**Flat-top lifting robot for rack transport**

**Who and why**
- Small factories and warehouses move goods on loose racks and want the walking taken out of it.
- They need a driverless robot that goes under a rack, lifts it on a flat deck and carries it off.
- Dealers install and service it with hand tools.

**Racks**
- Underside 300 mm above the floor; 720 mm clear between the legs.
- Two lengthwise bottom rails, 500 mm apart, bearing over at least 700 mm.
- Payload 300 kg, its centre up to 75 mm off the deck's middle and 300 mm above the deck.
- Feet at least 25 mm off the floor within 8 s, and held without power.

**Driving**
- 1.5 m/s forward. Reversing only to leave a dock or rack, and it may be slow.
- Stop within 1 m of detecting a person, fully loaded on a level floor.
- Turn on the spot, unladen, within a 1,150 mm circle.
- 5% ramps and 5 mm floor steps, laden and empty.
- Length up to 1,000 mm.
- Up to 160 kg, so that two people can push it when it has failed.

**Energy**
- 48 V, eight hours on a charge.
- Existing dock: four sprung pins, two for power and two for pilot signals, on a 34 × 16 mm pattern centred 83 mm above the floor. The robot's front end meets it.

**Surroundings and rules**
- Dry, dusty halls, 5 to 40 °C, with people about.
- ISO 3691-4 for driverless trucks.

**Service**
- Battery changed in 10 minutes.
- Drive wheels changed without opening the body.

**Making it**
- 200 a year, by a small-series machinery builder.
- No tools for large injection mouldings or pressings; small mould tools are possible.
- Two fitters do the assembly.

The designer's answer:

**What the racks and floors ask for**

The lowered robot must pass under 300 mm, and the deck must then reach 325 mm. I set the deck at 274 mm and give it 60 mm of stroke. That leaves 26 mm on the way in and lifts the feet 34 mm.

Robot and load weigh about 430 kg. A stop from 1.5 m/s in 0.8 s is 1.9 m/s² and takes 0.6 m, which leaves 0.4 m for reaction. It needs 430 × 1.875 = 806 N at the floor. This stop, with the load's centre high and forward, governs the running gear.

**Where the driven wheels sit**

Two driven wheels steer by their difference in speed. With the axle at mid-length, the bumper corner is 499 mm from the turning centre, so the circle is 1,000 mm. With the axle 330 mm toward one end, the far corner would be 800 mm away and the circle 1,600 mm, which fails the brief. Four swivel casters carry the ends.

**Grip with and without a load**

Six wheels on a rigid frame lose the driven pair at the first step: 5 mm under the front casters lifts the middle by 2.5 mm. Sprung drive wheels fail differently. At friction 0.6 the stop needs 806 / 0.6 = 1,340 N on them, and the empty robot weighs only 1,275 N, so such springs would lift it off its casters.

I therefore join each drive wheel to the front caster of its side by a rocker, hinged 170 mm ahead of the axle and 160 mm behind the caster. The wheels then take a fixed share: with the casters trailing 20 mm, (346 / 520) × (140 / 310) = 30% of a central payload. The foot of a 5% ramp turns the rocker 1.9° against the frame, and it has 2.3° free before its buffer.

The rocker is 10 mm S355 plate, laser-cut, with its seats bored after the caster pad is welded on. Its 25 mm C45 axle runs in lined bushes in the side plate and in a lug further in. A wheel load of 1.2 kN, 46 mm outside the side plate's bush, gives about 51 Nm at the 19 mm clip groove, or 76 MPa before notch effect and fatigue, which have yet to be reckoned in.

**Wheel drives in one line**

The tyres are 175 mm across. At 1.5 m/s they turn at 164 rpm, or 2,460 rpm at the motor through 15:1. A 400 W servo gives 1.27 × 15 × 0.9 = 17 Nm per wheel, 50 Nm at peak. A 5% ramp with rolling drag takes about 12 Nm per wheel. The stop takes 35 Nm, or 45 Nm downhill.

Reducer, motor, brake and encoder reach 214 mm inward from the rocker, so both drives fit on one axis with 34 mm between their tails. The reducer's taper bearings carry the wheel directly. The tread is polyurethane moulded onto an aluminium hub, and locked through twelve holes in its rim.

**Lifting in little height**

The lift must carry 300 kg plus about 26 kg of deck and frame, 3.2 kN. A scissor 400 mm long, folded to 60 mm, needs W / tan 8.6° = 21 kN to start. Four corner screws need four sets of bearings and a belt round the battery and motors.

I use two crank shafts with 70 mm arms. Links on the lifting arms raise the deck, and upright arms on the same shafts are pulled by one ball screw, whose drive passes over the wheel motors. Both sets of arms swing through the same angle at right angles to each other, so the nut's force stays close to the deck's load at every height. Two tie rods drive the rear shaft and keep the deck level.

The 5 mm lead needs 3,200 × 0.005 / (2π × 0.9) = 2.8 Nm. Through 20:1 at 90% efficiency that is 0.16 Nm of the motor's 0.64 Nm. At 12.5 mm/s the stroke takes 4.8 s. A ball screw runs backwards, so a spring-applied brake holds the load.

With the load 75 mm back and 75 mm to one side, one rear link carries about 1.82 kN. Its lined bush sees 1,820 / (12 × 15) = 10 MPa. The worst key is in a rear upright arm. If one tie rod has to drive the rear shaft alone, it passes 2.7 kN, and that key takes 2,700 × 70 / 15 = 12.6 kN on 15 × 3 mm, or 280 MPa in S355.

**Deck and guides**

The links cannot resist a push along the robot, so four 20 mm posts guide the deck. They also carry the upper stops, and the lowered deck rests on their bushes. The 600 × 830 mm deck is 12 mm aluminium plate, routed and anodised. The rack rails lie at least 28 mm outside the steel lift frame. Screw heads are sunk below the surface. Cloth bellows close the moving gap.

**Frame and skin at 200 a year**

The frame is laser-cut S235: a 5 mm base plate, 8 mm side plates and ribs, all welded. Bearing seats and hinge eyes are bored after welding, because welding moves them. Shafts and pins are turned, and bearing housings are milled.

The cover and its upper tier are vacuum-formed ABS, which needs one tool for each, 1° of draft and generous blends. Lamp housings and the switch box are printed in nylon powder. Moulds are kept for small pieces such as the dock funnel and the front and rear button cups, and for the tyre and bumper rubber.

**Seeing, touching, stopping**

A safety scanner looks forward over the 198 mm shoulder. Nothing scans the rear, so the safety controller allows only 0.1 m/s backward. The bumper's switch cord trips after 1.5 mm and is flat after 7.5 mm; the robot should be at rest after 6.4 mm, if controller and driver react within 22 ms; otherwise it must reverse more slowly. Two stop buttons and the controller brake the wheels first, then open two contactors.

**Battery, dock and leads**

The 48 V, 30 Ah pack holds 1,440 Wh, which allows a mean of 180 W for eight hours; I estimate 160 W. In the dock funnel the pilot contacts stand 3 mm behind the power contacts, so they part first.

Three slotted bridges carry the harness over the lift. The lift motor's leads have a free loop, and the wheel motors' leads hang free over their last run. A fan draws air through a mat that is changed from outside.

**Assembly and service**

The frame is welded, machined and coated. Floor units and nose go in, then each rocker with its drive from the side. Crank shafts drop between the side plates, followed by actuator, guides, trays and harness. The lift frame is pinned on, and the posts are tightened where they have found their bushes. Cover, bumpers, wheels, bellows and deck follow.

The battery slides out behind a door with four screws. A wheel comes off outward through its arch by six screws, with the rocker propped. A switch releases the wheel brakes for pushing.

**Check against the brief**

- Rack fit: met. 637 mm wide in 720, 871 mm long, 274 mm high; the deck carries rails 500 mm apart over more than 700 mm.
- Feet off the floor: met, 34 mm in about 5 s, held by the brake.
- Mass: to be weighed with ballast, stronger casters and longer bumpers; 130 kg by estimate without them.
- 300 kg, 75 mm off-centre: to be tested, with stronger casters. The rear casters stay down in a stop with the load up to 134 mm ahead, and 103 mm down the ramp. A front caster then sees about 1.4 kN against its 150 kg rating, which leaves little. Stronger and larger casters must be chosen front and rear, with a twisted floor and the ballast reckoned in. With the load at the rear corner of its range, acceleration must stay below about 0.9 m/s² on the level and 0.4 m/s² up the ramp, so the wheel driver must be set to hold it to 0.3 m/s² everywhere and take 5 s to full speed.
- Speed: met, 1.5 m/s.
- Stop within 1 m: to be tested. It needs friction of about 0.55 with the load central, and 0.6 or more with it to the rear or downhill, before any ballast. If dusty floors give less, the rocker hinges must move toward the axle.
- Turning circle: met as drawn, 1,000 mm of 1,150; the longer bumpers may add 75 mm at the corners.
- Ramps and 5 mm steps: within the rockers' swing; traction to be tested. From rest at a 5 mm step the casters ask for friction of about 0.6 at the wheels, and more with the load to the rear, so the new ones must be larger. A 10 mm sill would need a run-up.
- Eight hours: not shown; to be tested. My 160 W takes 1,280 of 1,440 Wh, which an aged pack won't hold, so the duty must be worked out or the pack enlarged.
- Dock pattern: met, 34 × 16 mm at 83 mm. Whether its pins reach the contacts, 81 mm behind the bumper's front, must be asked of the buyer.
- ISO 3691-4: missed on two points. The scanner looks out at least 207 mm above the floor, over a 200 mm test body lying there, and the cover touches that body before the bumper does. The scanner must look out well below 200 mm, through a slot in the cover, and both bumpers must stand out further, yet let the dock's pins reach their contacts. How far, and the scanner's room over the dock funnel and its view past the cover's pillars, front stop button and corner lights, have to be worked out. The rest, dust and 5 to 40 °C: to be tested, once the heat inside is calculated.
- Battery in 10 minutes: to be timed. Wheel change: met.
- 200 a year without large moulding or press tools: missed by the bumper edge alone, whose rubber mould is about 640 mm long. It must be extruded instead and bent round the rail; the corners have to be tried. Assembly by two fitters: to be timed.

Not settled yet: the frame still stands on four points without springs, so a twisted floor shifts load between them. The grip this costs must be found, and the rear casters sprung if it is too much. A person standing on the deck's front edge can tip the empty robot onto its buffers. Ballast at the rear must prevent this, at some cost in grip; its weight has to be worked out, within the 30 kg left for all these changes. The lift reducer clears the wheel encoders by only about 2 mm at the worst position, which must be checked on the first frame. With the end switches alone, a failed one would let the lift pull 7 kN against its stops, which could crush a key in the rear upright arms if one tie rod takes most of it. The lift driver therefore also ends the stroke by its motor's absolute encoder, whatever the switches say. A rack that jams on the way can still draw 7 kN, so the driver's limit must come down. The encoder is a multi-turn one, as the stroke takes 60 / 5 × 20 = 240 turns of the motor.

The model below doesn't yet have the stronger casters, the ballast, the lower scanner, or the longer bumpers with their extruded edge, and I won't release it without them.

design.py (build123d, millimetres) builds the pieces and their assembly, and ends with product, the parts list, where each made piece names the folder of its shop programs. Its other words: bodies: what moves as one, the first standing still; joins: how the copies of a body hold; joints: a tree, each at 0 in the pose drawn; stops: copies that meet at the end of a range; loops: pins that close a linkage; couples: gears, screws, belts and cables; rolls: how it runs on the floor; cables: drawn only; order: each copy with the way it comes from, and how far; show: about six seconds of the product at work; along: threaded on before the wire is fixed; slings: cloth or cord fast to two bodies; bends: pressed aside as the other moves; carries: the load of its use; yearly: how many are made in a year; spec: the ratings, loads, sizes and flows of such a product; drives: what moves each axis; tools: tool points with their payload; unit: two parts of one bought reducer or screw. Part 1 of 4:

FILE: design.py
"""Flat-top lifting AMR for 300 kg: two driven wheels at mid-length, four casters, and a deck on a crank lift. The front faces -y."""
import math
import re
from functools import cache

from build123d import *


EDGE_BREAK = 0.3  # chamfer on the cut edges that a hand meets; small sheet pieces are tumbled instead

# ---- Cover
BODY_W, BODY_L, BODY_R, WAIST_Z = 603, 840, 85, 110  # plan of the body at its waist
DRAFT = 1  # the skirt leans in, to leave the forming tool
COVE_R, EDGE_R, INNER_R, BROW_R, BROW_SLOPE = 5, 6, 3.1, 14, 10  # the hot sheet needs blends round the ledge and the brow
WALL, BOND = 3.2, 0.1  # mean wall as formed, and the least glue line behind it; the glue fills what the wall strays
SKIRT_Z, EAVE_Z, SHOULDER_Z, TIER_Z, BROW_Z = 26, 188, 198, 217, 231
TIER_X, TIER_REAR, TIER_FRONT, TIER_CORNER, BROW_Y = 273, 322, -341, -308, -300
TIER_R_FRONT, TIER_R_REAR, TIER_FOOT = 55, 20, SHOULDER_Z - WALL
TIER_PLAY, SEAT_T, SEAT_OUT, SEAT_IN = 1, 3, 11, 15  # the tier stands on a ring that laps under the shoulder
HUMP_Z, HUMP_R, HUMP_X, HUMP_FOOT_R = 79, 152, 281, 10
HATCH_X, HATCH_FRONT, HATCH_REAR = 244, -265, 290  # opening inside the bellows
ARCH_R, ARCH_FOOT, ARCH_X = 100, 87, 240
NOTCH_Y, NOTCH_Z = 270, 46  # the skirt is cut back for the bumpers
SLOT_Y, SLOT_W, SLOT_Z, SLOT_X, SLOT_RIB_T = 139, 14, (87, 170), 268, 8  # behind the left wheel, ahead of the right one
LIGHT_Z, LIGHT_H, LIGHT_X, LIGHT_Y = 164, 16, 210, 316
COVER_SCREW_X, COVER_SCREW_Y, COVER_SCREW_Z, COVER_SEAT, COVER_HOLE = 202, 208, 54, 2, 5.5
GRILLE_X, GRILLE_Z, GRILLE_PITCH, GRILLE_N, GRILLE_D = -148, 93, 5.5, 11, 3
STOP_X, STOP_Z, CUP_D, CUP_Y, CUP_WALL = 159, 160, 67, 391, 3
SIDE_STOP_Y, SIDE_STOP_Z = 272, 153
ISOLATOR_X, ISOLATOR_W, ISOLATOR_L, PANEL_HOLE = 165, 50, 58, 22.3  # in the rear wall; all panel holes are to IEC 60947-5-1
LID_AT, LID_W, LID_H, LID_T, LID_PLAY, LID_NOTCH = (-207, 115), 166, 94, 1.5, 1, 20  # service lid in the left side
BOX_DEPTH, BOX_WALL, SELECTOR_PITCH, MAGNETS, MAGNET_D, MAGNET_T = 17.5, 3.5, 60, (100, 81), 8, 3  # key switch and brake release lie behind it, where no blow reaches
VENT_AT, VENT_W, VENT_L, VENT_T, MAT_T, INSERT_D, INSERT_L = (164, 152), 60, 16, 1.5, 10, 5, 6  # filtered air inlet, high in the rear wall
RECESS_X, RECESS_Z, RECESS_W, RECESS_H, RECESS_Y, SOCKET_Z = 110, 87.5, 43, 66, 404, 79
SOCKET_HOLES, SOCKET_PCD = [(10, 15), (-10, -15)], 11
SPEAKER_HOLES, SPEAKER_Y, SPEAKER_L, BUTTON_L, SOCKET_L = 58, 408, 13, 40, 22
TIER_HOLE = (170, 217)
CORNER_X, CORNER_Y = BODY_W / 2 - BODY_R, BODY_L / 2 - BODY_R
LAMP_BACK, LIGHT_BOARD, LIGHT_HOLES, LIGHT_PLUG = 46, (84, 20), [(-37, 0), (37, 0)], (1, -2.5)

# ---- Nose: scanner and charging funnel
SCAN_Y, SCAN_Z, SCAN_W, SCAN_H, SCAN_SCREWS = -365, 162, 98, 45, [(43, -40), (-43, -40)]
SCAN_NOTCH, SCAN_BAY, SCAN_BAY_Y = 89, 118, -299
PILLARS = [(s * 76, y) for s in (1, -1) for y in (-357, -397)]
PILLAR_H = SHOULDER_Z - WALL - SCAN_Z - 0.1
FUNNEL_W, FUNNEL_H, FUNNEL_Z, MOUTH_R, MOUTH_H, THROAT_R, THROAT_H, FLARE = 150, 88, 89, 67, 78, 50, 66, 35
FUNNEL_BLEND, FUNNEL_CORNER, FUNNEL_KNEE = 1.5, 2, 12  # radii of the moulding: at floor and bezel, between its flat and round walls, and where it flares
NOSE_Y, NOSE_W, NOSE_T, NOSE_TIP, NOSE_HEEL = -343, 168, 4, -413, -309  # bracket behind the funnel
NOSE_FEET, NOSE_WINDOW = [(x, -319) for x in (-45, 0, 45)], (52, 32)
CONTACT_Z, CONTACT_PITCH, CONTACT_SCREW_X, FUNNEL_BACK, BLOCK_T, BLOCK_EAR, CONTACT_HEAD = 83, (34, 16), 43, 3, 10, 4, 6
CONTACT_D, CONTACT_TAIL, CONTACT_GROOVE, CONTACT_CLIP, CONTACT_FACE, PILOT_FACE, SOLDER_CUP = 6, 14, 5, 0.7, 4.5, 1.5, (3.5, 6)  # the pilots part 3 before the power

# ---- Bumpers
RAIL_X, RAIL_T, BUMPER_Z, BUMPER_H, BUMPER_D = 299, 3, 34, 20, 15
# The hollow cord fills the edge from strip to nose: it trips after 1.5 and is flat after 7.5. Backward the robot goes 0.1 m/s, and is at rest after 6.4.
EDGE_WALL, CORD_D, CORD_BORE, LEAD_X, RAIL_SCREW_X, CAP_SEAT = 2, 10, 7.5, 160, 110, 7
EDGE_FOOT, EDGE_SLIT, STRIP_T, STRIP_H = 1.5, 6, 1.5, 15  # a strip inside the edge clamps its two feet on the rail
STRIP_PITCH, STRIP_SCREW_Y, STRIP_RISE = 88, 326, 1  # the strip's screws go in from the rail's back, over the base plate
RAIL_R = RAIL_X - CORNER_X
RAIL_Y, RAIL_END, RAIL_SCREW_Y, CAP_Y, EDGE_END, CAP_SCREW_Y = CORNER_Y + RAIL_R, NOTCH_Y + 1, 278, (288, 326), 316, 294.5

# ---- Deck and bellows
DECK_W, DECK_L, DECK_R, DECK_T, DECK_Z, DECK_BEVEL, DECK_MID = 600, 830, 80, 12, 262, 3, 4
DECK_SINK, POCKET_R = 8, 3.5
FRAME_HOLES, HOIST_HOLES = [[(s * 210.5, DECK_MID + t * y) for s in (1, -1) for t in (-1, 1)] for y in (133.5, 44.5)]  # the inner four take M10 eyebolts, round the centre of mass
FRAME_HOLES += [(55, -170), (-55, -170)]
BELLOWS_X, BELLOWS_Y, BELLOWS_MID, PLEAT, BELLOWS_WALL = 280, 313, 13, 26, 1.2
CLAMP_HOLES = [(s * x, BELLOWS_MID + t * y) for x, y in ((269, 167.5), (153, 301)) for s in (1, -1) for t in (1, -1)]
DECK_POCKETS = [(0, DECK_MID + s * 370, 132, 70, 5) for s in (1, -1)] + [(s * 266, DECK_MID, 35, 70, 5) for s in (1, -1)] + [(0, 323, 68, 22, 7)]  # x, y, width, length, depth
APRON_Z, APRON_T, APRON_W, APRON_L, APRON_MID, CLAMP_T = 233, 3, 568, 640, 10, 4
APRON_SCREWS, RING_SCREWS = (-212, -170, 175, 235), [(x, BELLOWS_MID + s * 275) for s in (1, -1) for x in (-145, 0, 145)]
FOLD, FOLD_TIPS, CLOTH, RING_T = 30, (10.5, 17.5), 0.6, 2  # upper bellows: depth of its folds, their height over the apron, cloth and clamp ring

# ---- Frame, all of it
BASE_T, RAIL_TAB_T, RAIL_TAB_W = 5, 5, 14
TAB_T, TAB_W, TAB_TOP, TAB_FOOT, TAB_SCREW, TAB_SLIDE = 3, 24, 61, 17, 11, 2  # the cover's tabs slide this far in or out, to meet the formed wall
FLOOR_Z = SKIRT_Z + BASE_T
SIDE_X, SIDE_T, SIDE_FRONT, SIDE_REAR = 220, 8, -260, 266
FLANK_X, REAMER_WAY = SIDE_X + SIDE_T, 32
RIB_Y, RIB_T, RIB_Z = 100, 8, 132
RELIEF_GAP, RELIEF_DEPTH, RELIEF_R = 4, 5, 2  # the rib's notch widens at its mouth, clear of the thrust housing
SPINE_X, SPINE_T, KEEL_Y, KEEL_Z = 39, 10, -305, 68
BAY_X, BAY_T, BAY_Y = (126, 276), 6, (254, 375)
CASTER_X, CASTER_Y, CASTER_H, CASTER_R, CASTER_TRAIL, CASTER_HOLES, CASTER_PLATE, SHELF_T = 200, 330, 105, 37.5, 20, (72, 52), 4, 10
WELL_T, WELL_BEND, WELL_PILOT, WELL_TOP_R, WELL_RIM_R, WELL_RIM_Z, WELL_GAP = 1, 3.5, 10, 59, 64.5, 30, 2  # each caster turns in a closed well; the filtered air leaves by the gap round its rim
CASTER_SEAT = CASTER_H + WELL_T

# ---- Rockers, all of them
# Each carries a drive wheel and a front caster; the frame stands on their two axles and the rear casters, without springs.
# The wheels take a third of the weight, and need friction 0.55 in the protective stop, 1.5 m/s to rest in 0.8 s. With 300 kg centred 300 over the raised deck, the rear casters
# stay down with the load up to 250 ahead of the middle at rest, 134 in that stop, 103 in that stop down a 5% ramp, and 88 at the drives' peak torque.
HINGE_Y, HINGE_Z, FREE_SWING, SWING = -170, 52, 2.3, 3  # degrees each way, to the buffer and with it squeezed: the foot of a 5% ramp takes 1.9, a 10 mm sill 2.3
ROCKER_GAP, ROCKER_TOP, ROCKER_KNEE, ROCKER_TAIL, ROCKER_WINDOW, ROCKER_STOP = 3, 170, -261, 115, (88, 66), (80, 125)
STOP_STUD, STOP_STUD_L, STOP_PIN_D, STOP_HEAD_D, STOP_HEAD_T, STOP_FLATS, BUFFER_D, BUFFER_L = 12, 22, 18, 25, 2, 22, 40, 12
FRONT_CASTER_X, PAD_W, PAD_L, PAD_T = 222, 96, 76, 10
AXLE_D, AXLE_COLLAR, AXLE_STUD, STUD_L, AXLE_GROOVE, AXLE_CLIP, AXLE_PLAY = 25, 32, 16, 27, 19, 1.75, 0.2
EYE_D, EYE_L, EYE_FLANGE_D, EYE_FLANGE_T, LUG_X, LUG_T = 28, 10, 35, 1.5, 128, 8  # the axle runs in two flanged bushes ISO 3547, in the side plate and in a lug
AXLE_WASHER_D, AXLE_WASHER_T = 38, 3

# ---- Wheels and their drives
WHEEL_R, HUB_R, HUB_X, HUB_W, HUB_DISH, TYRE_W, WHEEL_PHASE = 87.5, 66, 243, 58, 0.5, 52, 9
TREAD, KEYING_PCD, KEYING_D, KEYING_N = 8, 144, 6, 12  # the tyre wraps a rim of the hub and runs through its holes
WHEEL_PCD, PLUG_D, PLUG_SPIGOT, HUB_SINK, PULLER_DEPTH = 50, 31.5, 5, 7.5, 14  # bolt circle, centre and dowel sizes of ISO 9409-1 size 50, but with six M6 at 60 degrees
WHEEL_DOWEL, DOWEL_D, DOWEL_L, DOWEL_SEAT, DOWEL_TIGHT = [(0, WHEEL_PCD / 2)], 6, 16, 11, 0.03  # an h8 pin, pressed to the floor of its seat in the hub; it slides into the flange's H7 hole
DRIVE_X, DRIVE_T, FLANGE_THREAD = FLANK_X + ROCKER_GAP, 10, 15  # rocker plate, reducer and motor
REDUCER_PILOT, REDUCER_PCD, REDUCER_FLANGE, REDUCER_NOSE, REDUCER_TAIL, WHEEL_RATIO = 90, 109, 7, 30, 82, 15
HUB_WEB = DRIVE_X + REDUCER_NOSE - HUB_X
MOTOR_W, MOTOR_PILOT, MOTOR_PCD, MOTOR_SHAFT, MOTOR_FLANGE = 60, 50, 70, 14, 8  # servo frame 60
WHEEL_MOTOR_L, LIFT_MOTOR_L, BRAKE_L, ENCODER_L = 78, 52, 32, 22
POWER_PLUG, ENCODER_PLUG = (42, 14), (40, -12)  # from the motor's axis, and along it from the nearest end of the brake

# ---- Lift, all of it
STROKE, ARM, ARM_T, SHAFT_YS, SHAFT_Z, SHAFT_D = 60, 70, 15, (-180, 200), 100, 30
CRANK = math.degrees(math.asin(STROKE / 2 / ARM))  # the lifting arms hang this far below level
REACH = ARM * math.cos(math.radians(CRANK))
LIFT_X, INPUT_X, TIE_X, TIE_T, LINK, LINK_T = 190, 46.5, 54.2, 12, 150, 6
PIN_D, PIN_GRIP, PIN_PLAY, BUSH_D, BUSH_TIGHT, CLIP_T, CLIP_GROOVE = 12, 27.4, 0.04, 14, 0.04, 1.1, 9  # ground pins in PTFE-lined bushes ISO 3547, which need no grease
LOCK_D, LOCK_L, DOG_D, DOG_L, DOG_HOLE, PIN_HEAD, PIN_SLOT = 6, 12, 4, 3, 4.1, 3, (2, 1.2)  # the dog of a set screw ISO 4028 stands in a cross hole of each yoke and pivot pin
LEAD_IN, BEARING_PLAY, SHIM_T = 0.5, 0.01, 0.5  # the shaft bearings are pressed on their journals and slide into H7 seats
KEY_W, KEY_H, KEY_L, KEY_SEAT = 8, 7, 25, 4  # DIN 6885 A
JOURNAL_X, JOURNAL_D, BEARING_D, BEARING_W = 206, 25, 47, 12  # 6005
HOUSING_FLANGE, HOUSING_T, HOUSING_D, HOUSING_HOLES = (76, 58), 8, 56, (60, 32)
POST_X, POST_YS, POST_D, GUIDE_Z, GUIDE_D, GUIDE_HOLES, GUIDE_W, GUIDE_BACK = 195, (-139, 238), 20, (180, 230), 26, (34, 30), 48, 20
GUIDE_LAND, GUIDE_PLAY = 16, 0.3  # a short land lets a block lean 1 degree with its welded plate
LIFT_T, WASHER_T, WASHER_D = 12, 4, 30
POST_HOLE, POST_SEAT, POST_SINK, POST_FACE, POST_SKIM = 10, 17, 5, 24, 0.5  # each post finds its bush within 1 mm before its screw is tightened
LIFT_Z, POST_Z = DECK_Z - LIFT_T, GUIDE_Z[0] - STROKE
SCREW_Z, YOKE_Y, PIVOT_Y = SHAFT_Z + REACH, SHAFT_YS[0] - STROKE / 2, -104
PIVOT_RISE = 1  # the trunnion stands so far over the ends of the yoke's arc: the actuator's tail dips clear of the wheel encoders with the rockers right up
PIVOT_Z, PIVOT_PLAY = SCREW_Z + PIVOT_RISE, 0.8  # the play under each pivot pin's head takes up what the welded spine plates stray
YOKE_W, YOKE_H, YOKE_L, THRUST_H, THRUST_L, TRUNNION = 76, 46, 30, 64, 28, 18
NUT_D, NUT_PCD, NUT_FLANGE, NUT_L, SCREW_D, SCREW_LEAD, LIFT_RATIO = 36, 47, 10, 51, 20, 5, 20  # ball nut DIN 69051, 20 x 5
NUT_HOLES = [(NUT_PCD / 2 * math.cos(math.radians(a)), NUT_PCD / 2 * math.sin(math.radians(a))) for a in (45, 135, 225, 315)]
THRUST_BORE, THRUST_D, THRUST_W, BELL_L, BELL_PCD, BELL_BORE, BELL_SINK, GEAR_L = 15, 35, 11, 75, 52, 40, 39, 84  # 7202 B pair
COUPLING_D, BELL_SPIGOT, BELL_SCREWS = 30, 2.5, (16, 54)  # a driver reaches these screws over and under the yoke
OUTPUT_L, COUPLING_HUB, COUPLING_GAP = 33, 11.5, 13  # jaw coupling size 14: each shaft ends at its hub's face, with jaws and spider between them
SCREW_TAIL = BELL_L - OUTPUT_L - COUPLING_GAP
BELL_Y = PIVOT_Y + THRUST_L / 2
GEAR_Y, SCREW_TIP = BELL_Y + BELL_L, YOKE_Y - YOKE_L / 2 - NUT_FLANGE - 2
LOW_PINS = [(y - REACH, SHAFT_Z - STROKE / 2) for y in SHAFT_YS]
SWITCH_LEAD, SWITCH_SLIDE = 5, 4  # a rear link pin trips each switch about 5.5 before its axis, so they stand beyond the stops, in slots along the pin's way
SWITCH_ANGLES = [s * (CRANK + math.degrees(SWITCH_LEAD / ARM)) for s in (-1, 1)]
SWITCHES = [(SHAFT_YS[1] - ARM * math.cos(math.radians(a)), SHAFT_Z + ARM * math.sin(math.radians(a))) for a in SWITCH_ANGLES]

# ---- Electrics, all of them
TRAY_X, TRAY_W, TRAY_Y, TRAY_T, TRAY_LIP, TRAY_SCREW = 121, 98, (-164, 186), 2, 14, 30
TRAY_Z, PCB_T, STANDOFF = RIB_Z + TRAY_T, 1.6, 10
POWER_BOARD, POWER_HOLES, POWER_Y = (86, 170), (72, 150), 0
CONTROL_BOARD, CONTROL_HOLES, CONTROL_Y = (86, 72), (72, 60), 147
POWER_PLUGS = {"battery": (-12, 72), "feed": (18, 58), "converter": (26, 20), "charge": (26, -2), "return": (-17, -36), "wheels": (26, -36), "lift": (26, -62)}
CONTROL_SUPPLY, CONTROL_OUTPUTS = [(12 * k - 26, 28) for k in range(5)], [(8.5 * k - 26.5, -29) for k in range(6)]
CONTROL_INPUTS, CONTROL_DRIVERS, CONTROL_CAN = [(-38, 8), (-38, -14)], [(26, -10), (26, -20.5)], (37, 10)
BATTERY, BATTERY_Y, BATTERY_Z, RUNNER_X, STRAP_W, STRAP_T, STRAP_X = (244, 160, 138), 335, NOTCH_Z, 88, 40, 2, 142  # the pack slides out over the rear bumper
BATTERY_PLUG, PLUG_W, PLUG_L, PLUG_SCREWS = (102, 155), 24, 15, 38
DOOR_Y, DOOR_T, DOOR_PLAY, DOOR_PAD, DOOR_POST, DOOR_SCREW_ZS = RAIL_Y - 0.5, 4, 1, (200, 50, 3), (20, 8), (60, 100)
DOOR_SCREW_X = BAY_X[0] + DOOR_POST[0] / 2
SCAN_PLUG, SWITCH_X, SWITCH_L = (0, 62, 17), 210, 44
SHELF_Z = CASTER_SEAT + SHELF_T
CONTACTOR, CONTACTOR_YS, EAR, EAR_T = (44, 32, 46), (-133, 145), 12, 3
UNITS = {  # case width, length, height; middle; the face that it stands on. Each has two ears for M4
    "Wheel driver": ((150, 100, 26), (0, 190), FLOOR_Z), "Lift driver": ((110, 76, 26), (-132, 202), FLOOR_Z),
    "Converter": ((74, 74, 32), (0, -204), FLOOR_Z), "Charge diode": ((90, 50, 28), (100, -234), FLOOR_Z),
    "Charge contactor": (CONTACTOR, (115, -302), FLOOR_Z), "Computer": ((88, 140, 48), (-TRAY_X, 0), TRAY_Z),
    "Inertial sensor": ((36, 22, 20), (-TRAY_X, -126), TRAY_Z), "Network switch": ((58, 78, 24), (-212, 312), SHELF_Z)}
PORTS = {  # keyed sockets in each row, front to rear; the drivers' lie behind the crank shaft, open to above and to the battery bay
    "Wheel driver": (0, 11), "Lift driver": (0, 7), "Converter": (2,), "Charge diode": (6,), "Charge contactor": (3,), "Computer": (3, 6), "Inertial sensor": (1,),
    "Network switch": (4,), "Contactor": (3,)}
PORT_PITCH, PORT_H, PORT_EDGE = 13, 4, 8
SAFETY_AT, MODULES, MODULE_W, MODULE_STEPS = (-107, -257), 5, 22.5, [(49.5, 67), (35, 87), (20, 107)]  # safety controller: half length and height of each step of its modules
DIN_W, DIN_H, DIN_T, DIN_L, DIN_SCREWS, END_CLAMP = 35, 7.5, 1, 130, 100, (44, 6, 28)  # top-hat rail EN 60715
FAN_W, FAN_H, FAN_HOLES = 60, 25, 50
ANTENNA_X, ANTENNA_Y = 258, 305
BRIDGE_YS, BRIDGE_Z, BRIDGE_W, BRIDGE_T, BRIDGE_SCREW_Z = (-210, -100, 190), 200, 24, 2, 213

X, Y, Z = Vector(1, 0, 0), Vector(0, 1, 0), Vector(0, 0, 1)
SIDES, ENDS = (1, -1), (Rot(0, 0, 0), Rot(0, 0, 180))
ON_BASE = (Align.CENTER, Align.CENTER, Align.MIN)


def grid(w, h, x=0, y=0):
    return [(x + s * w / 2, y + t * h / 2) for s in SIDES for t in SIDES]


def ring(pcd, count, start=0, x=0, y=0):
    turns = [math.radians(start + k * 360 / count) for k in range(count)]
    return [(x + pcd / 2 * math.cos(a), y + pcd / 2 * math.sin(a)) for a in turns]


def ears(size, middle):
    return [(middle[0], middle[1] + s * (size[1] + EAR) / 2) for s in SIDES]


def ports(size, rows):
    step = (size[1] - 2 * PORT_EDGE) / max(len(rows) - 1, 1)
    return [((k - (count - 1) / 2) * PORT_PITCH, PORT_EDGE - size[1] / 2 + row * step) for row, count in enumerate(rows) for k in range(count)]


def lean(z):
    """How far the skirt stands in from the waist at that height."""
    return (z - WAIST_Z) * math.tan(math.radians(DRAFT))


def holes(spots, d, plane=Plane.XY, depth=None):
    """Feature: holes into the plane's back, or right through."""
    with BuildSketch(plane) as circles:
        with Locations(*spots):
            Circle(d / 2)
    extrude(circles.sketch, amount=-depth if depth else BODY_L, both=not depth, mode=Mode.SUBTRACT)


def seats(spots, d, plane, depth=None):
    """Feature: fitted holes with a lead-in at that plane."""
    holes(spots, d, plane, depth)
    with Locations(*[plane.location * Pos(x, y, -LEAD_IN) for x, y in spots]):
        Cone(d / 2 - LEAD_IN, d / 2 + LEAD_IN, 2 * LEAD_IN, mode=Mode.SUBTRACT)


def disc(d, z0, z1, mode=Mode.ADD):
    """Feature: a round boss or bore on the z axis."""
    with Locations((0, 0, min(z0, z1))):
        Cylinder(d / 2, abs(z1 - z0), align=ON_BASE, mode=mode)


def pad(w, h, z0, z1, r=0, at=(0, 0), mode=Mode.ADD):
    """Feature: a rectangular boss or pocket along z."""
    with BuildSketch(Plane.XY.offset(z0)) as outline:
        with Locations(at):
            RectangleRounded(w, h, r) if r else Rectangle(w, h)
    extrude(outline.sketch, amount=z1 - z0, mode=mode)


def clip_groove(d, top, thickness):
    """Feature: the groove for a DIN 6799 clip, round the z axis and down from top."""
    with BuildSketch(Plane.XZ) as section:
        with Locations((d / 2, top)):
            Rectangle(d, thickness + 0.05, align=(Align.MIN, Align.MAX))
    revolve(section.sketch, Axis.Z, mode=Mode.SUBTRACT)


def half_section(*points):
    """Sketch: (radius, z) corners of a turned piece."""
    with BuildSketch(Plane.XZ) as section:
        Polygon(*points, align=None)
    return section.sketch


# ================================================================ Cover and what is bonded into it
@cache
def tub(foot, wall=0.0):
    """The skirt and its chamfered shoulder, which rises over the wheels; with a wall, the room inside it."""
    step = lean(foot) + wall
    with BuildPart() as part:
        with BuildSketch(Plane.XY.offset(foot)):
            RectangleRounded(BODY_W - 2 * step, BODY_L - 2 * step, BODY_R - step)
        skirt = extrude(amount=DECK_Z - foot, taper=DRAFT)
        with BuildSketch(Plane.YZ) as side:
            Rectangle(2 * BODY_L, 2 * (SHOULDER_Z - wall))
            with Locations((0, HUMP_Z)):
                Circle(HUMP_R - wall)
            fillet([v for v in side.vertices() if abs(v.X) < HUMP_R], HUMP_FOOT_R + wall)
        shoulder = extrude(side.sketch, amount=BODY_W, both=True, mode=Mode.PRIVATE)
        add(shoulder, mode=Mode.INTERSECT)
        chamfer(new_edges(skirt, shoulder, combined=part.part), SHOULDER_Z - EAVE_Z - wall * (2 - math.sqrt(2)))
    return part.part


def tier_plan(z, wall=0.0):
    with BuildSketch() as plan:
        with BuildLine():
            Polyline((TIER_X, TIER_CORNER), (TIER_X, TIER_REAR), (-TIER_X, TIER_REAR), (-TIER_X, TIER_CORNER))
            ThreePointArc((-TIER_X, TIER_CORNER), (0, TIER_FRONT), (TIER_X, TIER_CORNER))
        make_face()
        fillet(plan.vertices().sort_by(Axis.Y)[:2], TIER_R_FRONT)
        fillet(plan.vertices().sort_by(Axis.Y)[-2:], TIER_R_REAR)
        offset(amount=lean(EAVE_Z) - lean(z) - wall)
    return plan.sketch


def headroom(wall):
    """The room over the brow and over the bellows' ledge, between the humps"""
    ledge, back, top = TIER_Z - wall, BROW_Y - wall / 2, BROW_Z - wall
    with BuildPart() as part:
        with BuildSketch(Plane.XZ) as across:
            half = [(HUMP_X + wall, ledge), (HUMP_X + wall + 2, DECK_Z)]
            Polygon(*half, *[(-x, z) for x, z in half[::-1]], align=None)
            fillet(across.vertices().group_by(Axis.Y)[0], COVE_R + wall)
        extrude(amount=BODY_L, both=True)
        with BuildSketch(Plane.YZ) as along:
            Polygon((back, ledge), (BODY_W, ledge), (BODY_W, DECK_Z), (-BODY_W, DECK_Z), (-BODY_W, top), (back - BROW_SLOPE, top), align=None)
            fillet(along.vertices().group_by(Axis.Y)[1].sort_by(Axis.X)[-1], BROW_R - wall)
            fillet(along.vertices().group_by(Axis.Y)[0].sort_by(Axis.X)[0], COVE_R + wall)
        extrude(amount=BODY_W, both=True, mode=Mode.INTERSECT)
    return part.part


def under_bellows(solid, wall):
    clear = headroom(wall)
    with BuildPart() as part:
        add(solid)
        add(clear, mode=Mode.SUBTRACT)
        fillet(new_edges(solid, clear, combined=part.part), INNER_R if wall else EDGE_R)
    return part.part


def cover_skin(foot, wall=0.0):
    """The cover's outside as one solid; with a wall, its inside."""
    return under_bellows(tub(foot, wall), wall)


def tier_skin(foot, wall=0.0):
    with BuildPart() as part:
        extrude(Plane.XY.offset(foot) * tier_plan(foot, wall), amount=LIFT_Z - foot, taper=DRAFT)
    return under_bellows(part.part, wall)


def room():
    return tub(SKIRT_Z, WALL + BOND)


def door_outline(play, foot):
    """The battery door, with a wing over each post; with play, its opening"""
    wing, leaf, step, top = BAY_X[0] + DOOR_POST[0] + play, BATTERY[0] / 2 + 1.5 + play, SHELF_Z + play, BATTERY_Z + BATTERY[2] + 1.5 + play
    with BuildSketch() as outline:
        half = [(wing, foot), (wing, step), (leaf, step), (leaf, top)]
        Polygon(*half, *[(-x, z) for x, z in half[::-1]], align=None)
        fillet(outline.vertices(), 4)
    return outline.sketch


@cache
def end_windows(front):
    """Openings of the front or rear wall, as seen from outside."""
    with BuildSketch() as windows:
        with Locations((STOP_X if front else -ISOLATOR_X, STOP_Z)):
            Circle(CUP_D / 2)
        with Locations(*[(s * (LIGHT_X + 10), LIGHT_Z) for s in SIDES]):
            RectangleRounded(20, LIGHT_H, 2.2)  # corners of all routed windows are rounded
        if front:
            with Locations((0, FUNNEL_Z - 10)):
                RectangleRounded(FUNNEL_W + 1, FUNNEL_H + 21, 6.5)
            with Locations((RECESS_X, RECESS_Z)):
                RectangleRounded(RECESS_W, RECESS_H, 2.2)
            with Locations((0, SCAN_Z - 1)):
                RectangleRounded(SCAN_NOTCH, 36, 3, align=(Align.CENTER, Align.MIN))
        else:
            add(door_outline(DOOR_PLAY, BUMPER_Z))
            with Locations(VENT_AT):
                RectangleRounded(VENT_W, VENT_W, 2.2)
    return windows.sketch


@cache
def side_windows(s):
    """Openings of the left (1) or right (-1) wall."""
    with BuildSketch() as windows:
        with Locations((0, WHEEL_R)):
            Circle(ARCH_R)
        with Locations((0, 0)):
            Rectangle(2 * ARCH_FOOT, ARCH_R)
        with Locations((s * SLOT_Y, sum(SLOT_Z) / 2)):
            RectangleRounded(SLOT_W, SLOT_Z[1] - SLOT_Z[0], 2.2)
        if s > 0:
            with Locations(LID_AT):
                RectangleRounded(LID_W, LID_H, 2.2)
            with Locations((SIDE_STOP_Y, SIDE_STOP_Z)):
                Circle(CUP_D / 2)
    return windows.sketch


@cache
def top_windows():
    with BuildSketch() as windows:
        with Locations((0, (HATCH_FRONT + HATCH_REAR) / 2)):
            RectangleRounded(2 * HATCH_X, HATCH_REAR - HATCH_FRONT, 12)
        with Locations((0, SCAN_BAY_Y)):
            RectangleRounded(SCAN_BAY, 130, 5.5, align=(Align.CENTER, Align.MAX))
        with Locations(*[(s * (SLOT_X + 22), s * SLOT_Y) for s in SIDES]):
            RectangleRounded(44, SLOT_W - 1, 5.5)
    return windows.sketch


def make_cover():
    with BuildPart() as part:
        add(cover_skin(SKIRT_Z))
        add(cover_skin(SKIRT_Z, WALL), mode=Mode.SUBTRACT)
        extrude(Plane.XY.offset(EAVE_Z) * tier_plan(TIER_FOOT, -TIER_PLAY), amount=DECK_Z - EAVE_Z, mode=Mode.SUBTRACT)
        extrude(Plane.XY.offset(EAVE_Z) * top_windows(), amount=DECK_Z - EAVE_Z, mode=Mode.SUBTRACT)
        for s, end in zip(SIDES, ENDS):
            extrude(end * (Plane.XZ.offset(CUP_Y) * end_windows(s > 0)), amount=40, dir=-s * Y, mode=Mode.SUBTRACT)
            extrude(Plane.YZ.offset(s * ARCH_X) * side_windows(s), amount=BODY_R, dir=s * X, mode=Mode.SUBTRACT)
            pad(BODY_L, BODY_W, 0, NOTCH_Z, at=(0, s * (NOTCH_Y + BODY_W / 2)), mode=Mode.SUBTRACT)
            with BuildSketch(Plane.YZ.offset(s * CORNER_X)):  # light windows, round the corners
                with Locations(*[(t * (LIGHT_Y + BODY_R), LIGHT_Z) for t in SIDES]):
                    SlotOverall(2 * BODY_R, LIGHT_H)
            extrude(amount=s * 2 * BODY_R, mode=Mode.SUBTRACT)
        fillet([e for e in part.edges().filter_by(Axis.X) if abs(abs(e.center().Y) - NOTCH_Y) + abs(e.center().Z - NOTCH_Z) < 0.01], 2.2)
        for place in cover_screw_places():
            holes([(0, 0)], 10, Plane(place).offset(WALL), WALL)
            holes([(0, 0)], COVER_HOLE, Plane(place), WALL)
        with BuildSketch(Plane.XZ.offset(CUP_Y)):
            with Locations((GRILLE_X, GRILLE_Z)):
                with GridLocations(GRILLE_PITCH, GRILLE_PITCH, GRILLE_N, GRILLE_N):
                    Circle(GRILLE_D / 2)
        extrude(amount=40, mode=Mode.SUBTRACT)
        holes(PILLARS, 10, Plane.XY.offset(SHOULDER_Z), WALL - COVER_SEAT)
        holes(PILLARS, COVER_HOLE)
    return part.part


def make_upper_tier():
    with BuildPart() as part:  # its foot is bonded onto the seat, and the glue fills the seam
        add(tier_skin(TIER_FOOT))
        add(tier_skin(TIER_FOOT, WALL), mode=Mode.SUBTRACT)
        extrude(Plane.XY.offset(EAVE_Z) * top_windows(), amount=DECK_Z - EAVE_Z, mode=Mode.SUBTRACT)
        holes([TIER_HOLE], 4.5, Plane.XZ.offset(-TIER_FRONT), 22)
    return part.part


def make_tier_seat():
    with BuildPart() as part:
        extrude(tier_plan(TIER_FOOT, -SEAT_OUT), amount=SEAT_T)
        extrude(tier_plan(TIER_FOOT, SEAT_IN), amount=SEAT_T, mode=Mode.SUBTRACT)
        extrude(top_windows(), amount=SEAT_T, mode=Mode.SUBTRACT)
    return part.part


def make_slot_rib():
    foot, eave, tip, back = SLOT_Z[0] - 20, EAVE_Z - 2, TIER_Z - 6, SLOT_X + 2
    low, high = [(BODY_W / 2 - lean(z) - WALL - BOND, z) for z in (foot, eave)]
    with BuildPart() as part:  # braces the slit wall and keeps fingers from the rocker; its edge shows in the side slot and its tip in the shoulder
        with BuildSketch():
            Polygon(low, high, (high[0] - 10, SHOULDER_Z), (back + 12, SHOULDER_Z), (back + 12, tip - 2), (back + 10, tip), (back, tip), (back, foot), align=None)
        extrude(amount=SLOT_RIB_T)
    return part.part


LINER_T, LINER_W, LINER_ARC = 3, 53, 232  # open far enough to lift over the tyre


def make_arch_liner():
    with BuildPart() as part:
        with BuildSketch(Plane.XZ):
            with Locations((ARCH_R, 0)):
                Rectangle(LINER_T, LINER_W, align=(Align.MIN, Align.MAX))
        revolve(axis=Axis.Z, revolution_arc=LINER_ARC)
    return part.part


def cup_form(wall, z=STOP_Z):
    """The drafted well of a button cup, or its outside."""
    with BuildPart() as part:
        with BuildSketch(Plane.XZ.offset(CUP_Y - wall)):
            with Locations((0, z)):
                Circle(CUP_D / 2 - 1.2 + wall)
        extrude(amount=40, taper=-2)
        fillet(part.edges().group_by(Axis.Y)[-1], 1 + wall)
    return part.part


def cup(z):
    with BuildPart() as part:
        add(cup_form(CUP_WALL, z))
        add(cup_form(0, z), mode=Mode.SUBTRACT)
        holes([(0, z)], PANEL_HOLE, Plane.XZ)
        split(bisect_by=Plane((0, -RAIL_Y + 6, SHOULDER_Z - WALL - 0.2), z_dir=(0, 0.015, 1)), keep=Keep.BOTTOM)  # flat under the shoulder
        add(room(), mode=Mode.INTERSECT)
    return part.part


def make_button_cup():
    return cup(STOP_Z)


def make_side_cup():
    return cup(SIDE_STOP_Z)


def make_socket_recess():
    with BuildPart() as part:
        with BuildSketch(Plane.XZ.offset(RECESS_Y - 7)):
            with Locations((0, RECESS_Z)):
                RectangleRounded(RECESS_W + 6, RECESS_H + 6, 5.2)
        extrude(amount=50)
        with BuildSketch(Plane.XZ.offset(RECESS_Y)):
            with Locations((0, RECESS_Z)):
                RectangleRounded(RECESS_W, RECESS_H, 2.2)
        extrude(amount=50, mode=Mode.SUBTRACT)
        holes([(0, SOCKET_Z)], 24, Plane.XZ)
        holes([(x, SOCKET_Z + z) for x, z in SOCKET_HOLES], 2.3, Plane.XZ)
        add(room(), mode=Mode.INTERSECT)
    return part.part


def make_speaker_frame():
    with BuildPart() as part:
        with BuildSketch(Plane.XZ.offset(SPEAKER_Y)):
            with Locations((0, GRILLE_Z)):
                RectangleRounded(68, 80, 5)
                Rectangle(60, 60, mode=Mode.SUBTRACT)
        extrude(amount=20)
        holes(grid(SPEAKER_HOLES, SPEAKER_HOLES + 12, 0, GRILLE_Z), 2.3, Plane.XZ)
        add(room(), mode=Mode.INTERSECT)
    return part.part


def make_switch_box():
    with BuildPart() as part:  # its rim stands in the cover's window, and seats the lid
        pad(LID_W + 8, LID_H + 8, -WALL - BOND - BOX_WALL, -WALL - BOND, 4)
        pad(LID_W - 0.6, LID_H - 0.6, -BOX_DEPTH - BOX_WALL, -LID_T, 2.5)
        with BuildSketch() as well:
            RectangleRounded(LID_W - 2 * BOX_WALL, LID_H - 2 * BOX_WALL, 2)
            with Locations(*grid(*MAGNETS)):
                RectangleRounded(MAGNET_D + 4, MAGNET_D + 4, 2, mode=Mode.SUBTRACT)
        extrude(well.sketch, amount=-BOX_DEPTH, mode=Mode.SUBTRACT)
        holes(grid(*MAGNETS), MAGNET_D + 0.2, Plane.XY.offset(-LID_T), MAGNET_T)
        holes([(s * SELECTOR_PITCH / 2, 0) for s in SIDES], PANEL_HOLE)
    return part.part


def make_service_lid():
    with BuildPart() as part:  # a finger pulls it off its magnets by the cut corner
        with BuildSketch() as outline:
            Rectangle(LID_W - 2 * LID_PLAY, LID_H - 2 * LID_PLAY)
            chamfer(outline.vertices().group_by(Axis.Y)[0].sort_by(Axis.X)[-1], LID_NOTCH)
            fillet(outline.vertices(), 1.5)
        extrude(amount=LID_T)
    return part.part


def mat_outline():
    with BuildSketch() as outline:
        Rectangle(VENT_W - 4, VENT_W - 4)
        with Locations(*grid(VENT_W, VENT_W)):
            RectangleRounded(20, 20, 5, mode=Mode.SUBTRACT)
    return outline.sketch


def make_filter_housing():
    with BuildPart() as part:  # the fan on its back draws through the mat, and keeps the body under a slight pressure
        pad(VENT_W + 8, VENT_W + 8, -VENT_L, 0, 4)
        extrude(mat_outline(), amount=-MAT_T, mode=Mode.SUBTRACT)
        with BuildSketch():  # a cross keeps the mat from the blades
            add(mat_outline())
            with PolarLocations(0, 2, angular_range=180):
                Rectangle(VENT_W, 2, mode=Mode.SUBTRACT)
        extrude(amount=-VENT_L, mode=Mode.SUBTRACT)
        holes(grid(FAN_HOLES, FAN_HOLES), INSERT_D)
    return part.part


def make_filter_grille():
    with BuildPart() as part:  # it comes off from outside, to change the mat
        with BuildSketch():
            RectangleRounded(VENT_W - 1, VENT_W - 1, 2)
            for k in range(-4, 5):
                with Locations((0, 6 * k)):
                    SlotOverall(FAN_HOLES if abs(k) < 4 else FAN_HOLES - 12, 4, mode=Mode.SUBTRACT)
        extrude(amount=VENT_T)
        holes(grid(FAN_HOLES, FAN_HOLES), 4.5)
    return part.part


LAMP_PLANE = Plane((CORNER_X, -CORNER_Y, LIGHT_Z), x_dir=(1, 1, 0), z_dir=(1, -1, 0)).offset(LAMP_BACK)


@cache
def make_lamp_housing_left():
    with BuildPart() as part:
        with Locations((LIGHT_X - 8, -LIGHT_Y + 6, LIGHT_Z)):
            Box(120, 120, LIGHT_H + 3, align=(Align.MIN, Align.MAX, Align.CENTER))
        add(room(), mode=Mode.INTERSECT)
        with BuildSketch(Plane.XY.offset(LIGHT_Z)):  # room behind the board and its wings
            with Locations((CORNER_X, -CORNER_Y)):
                chord = LAMP_BACK * math.sqrt(2)
                Polygon((-40, -73), (chord - 73, -73), (73, 73 - chord), (73, 40), (-40, 40), align=None)
        extrude(amount=LIGHT_H, both=True, mode=Mode.SUBTRACT)
        with BuildSketch(Plane(LAMP_PLANE.origin, x_dir=LAMP_PLANE.x_dir, z_dir=-Z)):  # light chamber
            Polygon((-31, -1), (31, -1), (31, 10), (70, 10), (70, 50), (-70, 50), (-70, 10), (-31, 10), align=None)
        extrude(amount=LIGHT_H / 2 - 2, both=True, mode=Mode.SUBTRACT)
        holes(LIGHT_HOLES, 2.3, LAMP_PLANE.offset(11), 12)
    return part.part


def make_lamp_housing_right():
    with BuildPart() as part:
        add(make_lamp_housing_left())
        mirror(about=Plane.YZ, mode=Mode.REPLACE)
    return part.part


DIFFUSER_R, DIFFUSER_T, DIFFUSER_H = 80.9, 3, LIGHT_H - 0.6
DIFFUSER_FRONT, DIFFUSER_SIDE = CORNER_X - LIGHT_X - 0.4, CORNER_Y - LIGHT_Y - 0.4


def make_diffuser():
    with BuildPart() as part:
        with BuildSketch(Plane.YZ):
            with Locations((-DIFFUSER_R - DIFFUSER_T / 2, 0)):
                Rectangle(DIFFUSER_T, DIFFUSER_H)
        revolve(axis=Axis.Z, revolution_arc=90)
        with BuildSketch(Plane.XZ.offset(DIFFUSER_R)) as square_end:
            Rectangle(DIFFUSER_FRONT, DIFFUSER_H, align=(Align.MAX, Align.CENTER))
            fillet(square_end.vertices().group_by(Axis.X)[0], 2)
        extrude(amount=DIFFUSER_T)
        with BuildSketch(Plane.YZ.offset(DIFFUSER_R)):
            SlotOverall(2 * DIFFUSER_SIDE, DIFFUSER_H)
            split(bisect_by=Plane.YZ)
        extrude(amount=DIFFUSER_T)
    return part.part


# ================================================================ Bumpers
def bumper_path(start):
    """Along the rail's outer face, round the front."""
    x, y = RAIL_X + RAIL_T, RAIL_Y + RAIL_T
    with BuildLine() as path:
        FilletPolyline((x, -start), (x, -y), (-x, -y), (-x, -start), radius=RAIL_R + RAIL_T)
    return path.wire()


def band(start, out, thickness, height, mode=Mode.ADD, bevel=0.0):
    """Feature: a flat band round the front, so far out from the rail's face."""
    with BuildSketch(Plane.XZ.offset(start)) as section:
        with Locations((RAIL_X + RAIL_T + out + thickness / 2, 0)):
            Rectangle(thickness, height)
        if bevel:
            chamfer(section.vertices(), bevel)
    sweep(section.sketch, path=bumper_path(start), mode=mode)


def strip_screws():
    """Planes on the rail's back that face inward"""
    corner = RAIL_R * math.cos(math.radians(45))
    spots = [((k * STRIP_PITCH, -RAIL_Y), Y) for k in range(-2, 3)]
    spots += [spot for s in SIDES for spot in (((s * (CORNER_X + corner), -CORNER_Y - corner), Y - s * X), ((s * RAIL_X, -STRIP_SCREW_Y), -s * X))]
    return [Plane((x, y, STRIP_RISE), x_dir=Z, z_dir=way) for (x, y), way in spots]


LEAD_HOLES = [(s * LEAD_X, 0) for s in SIDES]  # one of them passes the cord's lead


def make_bumper_rail(bevel=EDGE_BREAK):
    with BuildPart() as part:
        band(RAIL_END, -RAIL_T, RAIL_T, BUMPER_H, bevel=bevel)
        with BuildSketch(Plane.YZ):  # round corners at both ends
            with Locations((-RAIL_END, 0)):
                Rectangle(2 * RAIL_T, 2 * BUMPER_H)
                RectangleRounded(BUMPER_H, BUMPER_H, RAIL_T, align=(Align.MAX, Align.CENTER), mode=Mode.SUBTRACT)
        extrude(amount=BODY_W, both=True, mode=Mode.SUBTRACT)
        holes([(-RAIL_SCREW_Y, 0)], 4.5, Plane.YZ)
        holes([(-CAP_SCREW_Y, 0)], 3, Plane.YZ)
        holes(LEAD_HOLES, 8, Plane.XZ)
        for plane in strip_screws():
            holes([(0, 0)], 3.4, plane.offset(1), RAIL_T + 2)
    return part.part


def make_clamp_strip():
    with BuildPart() as part:
        band(EDGE_END, EDGE_FOOT, STRIP_T, STRIP_H)
        fillet(part.edges().filter_by(Axis.X).group_by(Axis.Y)[-1], 3)
        holes(LEAD_HOLES, 6, Plane.XZ)
        for plane in strip_screws():
            holes([(0, 0)], 3, plane, BUMPER_D)
    return part.part


def edge_section(start, wall=0.0, foot=0.0):
    """The safety edge's D; with a wall and a foot, its hollow."""
    with BuildSketch(Plane.XZ.offset(start)) as section:
        with Locations((RAIL_X + RAIL_T, 0)):
            SlotOverall(2 * (BUMPER_D - wall), BUMPER_H - 2 * wall)
        split(bisect_by=Plane.YZ.offset(RAIL_X + RAIL_T + foot))
    return section.sketch


def make_bumper_edge():
    with BuildPart() as part:
        sweep(edge_section(EDGE_END), path=bumper_path(EDGE_END))
        sweep(edge_section(EDGE_END, EDGE_WALL, EDGE_FOOT), path=bumper_path(EDGE_END), mode=Mode.SUBTRACT)  # room for clamp strip and switch cord
        band(EDGE_END, -1, EDGE_FOOT + 2, EDGE_SLIT, Mode.SUBTRACT)
        holes(LEAD_HOLES, 10, Plane.XZ.offset(RAIL_Y + RAIL_T + EDGE_FOOT + 1), EDGE_FOOT + 2)
    return part.part

def make_bumper_cap():
    face = RAIL_X + RAIL_T
    with BuildPart() as part:
        for start, out in ((CAP_Y[0], BUMPER_D - 6), (CAP_Y[0] + 12, BUMPER_D + 1.5)):
            with BuildSketch(Plane.XZ.offset(start)) as section:
                with Locations((face, 0)):
                    Rectangle(out, BUMPER_H + 3, align=(Align.MIN, Align.CENTER))
                fillet(section.vertices().group_by(Axis.X)[-1], 5)
            extrude(amount=CAP_Y[1] - start)
        extrude(edge_section(EDGE_END - 0.3, -0.3), amount=20, mode=Mode.SUBTRACT)
        holes([(-CAP_SCREW_Y, 0)], 3.4, Plane.YZ)
        holes([(-CAP_SCREW_Y, 0)], 7, Plane.YZ.offset(face + BUMPER_D), BUMPER_D - CAP_SEAT)
    return part.part


# ================================================================ Nose
FUNNEL_L = BODY_L / 2 + NOSE_Y


def funnel_section(throat, mouth, wall):
    """Half a section along the funnel, so far from its axis at the throat and at the mouth."""
    back, knee, draft = FUNNEL_BACK - wall, FUNNEL_L - FLARE, 1
    with BuildSketch() as section:
        Polygon((0, back), (throat + wall, back), (throat + wall + draft, knee), (mouth + wall, FUNNEL_L), (0, FUNNEL_L), align=None)
        fillet(section.vertices().group_by(Axis.Y)[1], FUNNEL_KNEE - wall)
    return section.sketch


def funnel_form(wall):
    """The flared mouth, round at the sides and flat above and below; with a wall, its outside."""
    with BuildPart() as part:
        revolve(Plane.XZ * funnel_section(THROAT_R, MOUTH_R, wall), Axis.Z)
        with BuildSketch(Plane.YZ):
            add(funnel_section(THROAT_H / 2, MOUTH_H / 2, wall))
            mirror(about=Plane.YZ)
        extrude(amount=FUNNEL_W, both=True, mode=Mode.INTERSECT)
        fillet([e for e in part.edges() if e.bounding_box().size.Z > FLARE / 2 and abs(e.center().Y) > 1], FUNNEL_CORNER + wall)
        fillet(part.edges().group_by(Axis.Z)[0], FUNNEL_BLEND + wall)
    return part.part


def make_funnel():
    with BuildPart() as part:
        add(funnel_form(FUNNEL_BACK))
        pad(FUNNEL_W, FUNNEL_H, FUNNEL_L - FUNNEL_BACK, FUNNEL_L, 6)
        fillet(part.faces().filter_by(Plane.XY).sort_by(Axis.Z)[1].inner_wires()[0].edges(), FUNNEL_BLEND)
        add(funnel_form(0), mode=Mode.SUBTRACT)
        pad(*NOSE_WINDOW, 0, FUNNEL_BACK, 4, (0, CONTACT_Z - FUNNEL_Z), Mode.SUBTRACT)
        holes([(s * CONTACT_SCREW_X, CONTACT_Z - FUNNEL_Z) for s in SIDES], 4.5)
    return part.part


BLOCK_BOSS, BLOCK_FLANGE = (56, 36), (96, 14)


def make_contact_block():
    with BuildPart() as part:
        with BuildSketch() as flange:
            RectangleRounded(*BLOCK_BOSS, 3)
            SlotOverall(*BLOCK_FLANGE)
            fillet([v for v in flange.vertices() if abs(abs(v.X) - BLOCK_BOSS[0] / 2) + abs(abs(v.Y) - BLOCK_FLANGE[1] / 2) < 0.01], 4.5)
        extrude(amount=BLOCK_EAR)
        pad(*BLOCK_BOSS, 0, BLOCK_T, 3)
        holes(grid(*CONTACT_PITCH), CONTACT_D + 0.2)
        holes(grid(*CONTACT_PITCH), 9, Plane.XY.offset(BLOCK_T), CONTACT_HEAD)
        holes([(s * CONTACT_SCREW_X, 0) for s in SIDES], 4.5)
    return part.part


CONTACT_GRIP = BLOCK_T - CONTACT_HEAD + 0.1


def contact(face):
    """A butt contact for the dock's sprung pin. Its lead is soldered into its tail and a clip keeps it, so no current depends on a clamp through the block."""
    r, (bore, depth) = CONTACT_D / 2, SOLDER_CUP
    with BuildPart() as part:
        revolve(half_section((0, -CONTACT_TAIL), (r - 0.4, -CONTACT_TAIL), (r, 0.4 - CONTACT_TAIL), (r, 0), (4.4, 0), (4.4, face), (0, face)), Axis.Z)
        disc(bore, -CONTACT_TAIL, depth - CONTACT_TAIL, Mode.SUBTRACT)
        clip_groove(CONTACT_GROOVE, -CONTACT_GRIP, CONTACT_CLIP)
    return part.part


def make_contact():
    return contact(CONTACT_FACE)


def make_pilot_contact():
    return contact(PILOT_FACE)


NOSE_LINE = [(NOSE_HEEL, FLOOR_Z + NOSE_T / 2), (NOSE_Y + NOSE_T / 2, FLOOR_Z + NOSE_T / 2), (NOSE_Y + NOSE_T / 2, SCAN_Z - NOSE_T / 2), (NOSE_TIP, SCAN_Z - NOSE_T / 2)]


def make_nose_bracket():
    with BuildPart() as part:
        with BuildSketch(Plane.YZ):
            with BuildLine():
                FilletPolyline(*NOSE_LINE, radius=1.5 * NOSE_T)
            trace(line_width=NOSE_T)
        extrude(amount=NOSE_W / 2, both=True)
        with BuildSketch(Plane.XZ):
            with Locations((0, CONTACT_Z)):
                RectangleRounded(*NOSE_WINDOW, 4)
        extrude(amount=BODY_L, mode=Mode.SUBTRACT)
        holes([(s * CONTACT_SCREW_X, CONTACT_Z) for s in SIDES], 4, Plane.XZ)
        holes([(x, SCAN_Y + y) for x, y in SCAN_SCREWS], 4)
        holes(PILLARS, 4.5)
        holes(NOSE_FEET, 5)
    return part.part


def make_cover_pillar():
    with BuildPart() as part:
        disc(10, 0, PILLAR_H)
        chamfer(part.edges().filter_by(GeomType.CIRCLE), 0.5)
        holes([(0, 0)], 3.3)
        disc(4, 0, 10, Mode.SUBTRACT)
        disc(4, PILLAR_H - 10, PILLAR_H, Mode.SUBTRACT)
    return part.part


# ================================================================ Deck and bellows
def make_deck():
    with BuildPart() as part:
        pad(DECK_W, DECK_L, 0, DECK_T, DECK_R)
        chamfer(part.edges().group_by(Axis.Z)[-1], DECK_BEVEL)
        for x, y, w, l, depth in DECK_POCKETS:
            pad(w, l, DECK_T - depth, DECK_T, POCKET_R, (x, y), Mode.SUBTRACT)  # round corners
        for spots, d in ((FRAME_HOLES, 6.6), (CLAMP_HOLES, 4.5)):
            with Locations(*[(x, y, DECK_T) for x, y in spots]):
                CounterBoreHole(d / 2, 5.5, DECK_SINK)
        holes(HOIST_HOLES, 11)
        under, top = [part.faces().sort_by(Axis.Z)[k] for k in (0, -1)]
        chamfer([edge for rim in (under.outer_wire(), *top.inner_wires()) for edge in rim.edges()], EDGE_BREAK)
    return part.part


def pleats(height, tips):
    """Section of the bellows, (out from the pleats' tips, up), with a flange at each end for the glue."""
    half, pitch = BELLOWS_WALL, tips[1] - tips[0]
    outer = [(-PLEAT, tips[0] - pitch / 2)] + [p for z in tips for p in ((0, z - 0.3), (0, z + 0.3), (-PLEAT, z + pitch / 2))]
    inner = [p for z in tips for p in ((-PLEAT - half, z - pitch / 2 + half), (-8, z))] + [(-PLEAT - half, tips[-1] + pitch / 2 - half)]
    inner.insert(2, (-PLEAT - half, tips[0] + pitch / 2 - half))
    return [(-PLEAT - 7, 0), (-PLEAT, 0), *outer, (-PLEAT, height), (-PLEAT - 7, height), (-PLEAT - 7, height - half), (-PLEAT - half, height - half), *inner[::-1], (-PLEAT - half, half), (-PLEAT - 7, half)]


LOWER_PLEATS = pleats(APRON_Z - TIER_Z, (4.2, 11.2))  # these hang from the apron and only lie on the tier; they do not move


def bellows(section, half_length):
    with BuildPart() as part:
        with BuildSketch(Plane.YZ):
            Polygon(*section, align=None)
        extrude(amount=half_length, both=True)
        with BuildSketch():
            Polygon((-half_length - 1, 1), (0, -half_length), (half_length + 1, 1), align=None)
        extrude(amount=STROKE, both=True, mode=Mode.INTERSECT)
    return part.part


def make_lower_bellows_side():
    return bellows(LOWER_PLEATS, BELLOWS_Y)


def make_lower_bellows_end():
    return bellows(LOWER_PLEATS, BELLOWS_X)


APRON_HOLES = [(s * (SIDE_X + SIDE_T / 2), y) for s in SIDES for y in APRON_SCREWS]


def bellows_plan(inset, z0, z1, r=0, mode=Mode.ADD):
    """Feature: a boss or pocket that stands so far in from the pleats' tips."""
    pad(2 * (BELLOWS_X - inset), 2 * (BELLOWS_Y - inset), z0, z1, r, (0, BELLOWS_MID), mode)


def lift_way(depth):
    """Feature: the opening for the lift frame, and the holes for the apron's screws"""
    with BuildSketch() as outline:
        half = [(160, -255), (160, -264), (SIDE_X - 4, -264), (SIDE_X - 4, -152), (SIDE_X + 6, -152), (SIDE_X + 6, 160), (SIDE_X - 4, 160), (SIDE_X - 4, 281)]
        Polygon(*half, *[(-x, y) for x, y in half[::-1]], align=None)
        fillet(outline.vertices(), 4)
    extrude(outline.sketch, amount=depth, mode=Mode.SUBTRACT)
    holes(APRON_HOLES, 4.5)


def folds(wall):
    """The upper bellows as a solid; with a wall, its inside."""
    rise = (FOLD_TIPS[1] - FOLD_TIPS[0]) / 2 - wall
    steps = [step for z in FOLD_TIPS for step in ((FOLD + wall, z - rise), *([(4, z)] if wall else [(0, z - 0.3), (0, z + 0.3)]), (FOLD + wall, z + rise))]
    steps = dict.fromkeys([(FOLD + wall, 0), *steps, (FOLD + wall, DECK_Z - APRON_Z - APRON_T)])
    rims = [Face.make_rect(2 * (BELLOWS_X - inset), 2 * (BELLOWS_Y - inset), Plane((0, BELLOWS_MID, z))) for inset, z in steps]
    with BuildPart() as part:
        loft(rims, ruled=True)
    return part.part


def make_upper_bellows():
    height = DECK_Z - APRON_Z - APRON_T
    with BuildPart() as part:  # four flanks of 30 open to 74 at full lift, 62% of taut; the tucks at its corners are not drawn
        add(folds(0))
        bellows_plan(2, height - CLOTH, height, 6)
        add(folds(CLOTH), mode=Mode.SUBTRACT)
        bellows_plan(FOLD, 0, CLOTH)
        lift_way(CLOTH)
        holes(CLAMP_HOLES + RING_SCREWS, 4.5)
    return part.part


def make_apron():
    with BuildPart() as part:
        pad(APRON_W, APRON_L, 0, APRON_T, 6, (0, APRON_MID))
        chamfer(part.edges().filter_by(Plane.XY), EDGE_BREAK)
        lift_way(APRON_T)
        holes(RING_SCREWS, 4)
    return part.part


def make_clamp_ring():
    with BuildPart() as part:  # clamps the bellows' lower flange on the apron
        bellows_plan(FOLD + CLOTH + 0.4, 0, RING_T, 4)
        lift_way(RING_T)
        holes(RING_SCREWS, 4.5)
    return part.part


def make_bellows_frame():
    with BuildPart() as part:  # lies in the last fold, and clamps the upper flange under the deck
        bellows_plan(2, 0, CLAMP_T, 6)
        bellows_plan(FOLD - 1, 0, CLAMP_T, 2, Mode.SUBTRACT)
        holes(CLAMP_HOLES, 4)
    return part.part


# ================================================================ Welded frame
CASTER_SPOTS = [(s * x, y) for x, y in ((FRONT_CASTER_X, -CASTER_Y), (CASTER_X, CASTER_Y)) for s in SIDES]
DIN_SPOTS = [(SAFETY_AT[0], SAFETY_AT[1] + s * DIN_SCREWS / 2) for s in SIDES]
RAIL_FOOT_SPOTS = [(s * RAIL_SCREW_X, t * (RAIL_Y + SKIRT_Z - BUMPER_Z)) for t in (-1, 1) for s in SIDES]


def unit_ears(z):
    return [spot for size, middle, face in UNITS.values() if face == z for spot in ears(size, middle)]


def make_base_plate():
    with BuildPart() as part:
        with BuildSketch():
            RectangleRounded(2 * RAIL_X - 1, 2 * RAIL_Y - 1, RAIL_R + 1)  # its edge backs the bumper rails
            with GridLocations(2 * RAIL_X - 1, 0, 2, 1):  # room for a thick skirt
                Rectangle(2 * TAB_SLIDE, 2 * RAIL_SCREW_Y, mode=Mode.SUBTRACT)
            with GridLocations(2 * RAIL_X, 2 * RAIL_SCREW_Y, 2, 2):  # notches place the rails' tabs for welding
                Rectangle(2 * RAIL_TAB_T, RAIL_TAB_W + 0.6, mode=Mode.SUBTRACT)
            for turn, x, y in ((0, RAIL_X - TAB_SCREW, COVER_SCREW_Y), (90, COVER_SCREW_X, RAIL_Y - TAB_SCREW)):
                with GridLocations(2 * x, 2 * y, 2, 2):  # the cover's tabs are tightened from below, with the cover on
                    SlotCenterToCenter(2 * TAB_SLIDE, 4.5, rotation=turn, mode=Mode.SUBTRACT)
            with Locations(*[(LEAD_X, s * RAIL_Y) for s in SIDES]):  # grommets
                RectangleRounded(16, 2 * RAIL_TAB_T, 2, mode=Mode.SUBTRACT)
            with Locations(*[(s * (FLANK_X + 50), 0) for s in SIDES]):  # wheel and reducer flange
                RectangleRounded(100, 2 * ARCH_FOOT, 8, mode=Mode.SUBTRACT)
                RectangleRounded(132, 82, 3, mode=Mode.SUBTRACT)
            with Locations(*CASTER_SPOTS):
                Circle(WELL_RIM_R + WELL_T + WELL_GAP, mode=Mode.SUBTRACT)
        extrude(amount=BASE_T)
        rims = [rim for face in part.faces().filter_by(Plane.XY) for rim in face.wires() if rim.bounding_box().size.X > 2 * WELL_RIM_R]  # the outline and the wells' openings
        chamfer([edge for rim in rims for edge in rim.edges()], EDGE_BREAK)
        holes(NOSE_FEET + unit_ears(FLOOR_Z) + DIN_SPOTS, 4)
        holes(RAIL_FOOT_SPOTS, 5)
    return part.part


def guide_screws():
    return [spot for y in POST_YS for spot in grid(*GUIDE_HOLES, y, sum(GUIDE_Z) / 2)]


def housing_screws():
    return [spot for y in SHAFT_YS for spot in grid(*HOUSING_HOLES, y, SHAFT_Z)]


SIDE_TIES = [(y, 195) for y in (-205, -95, 0, 95, 190)]  # holes for cable ties and the machining fixture
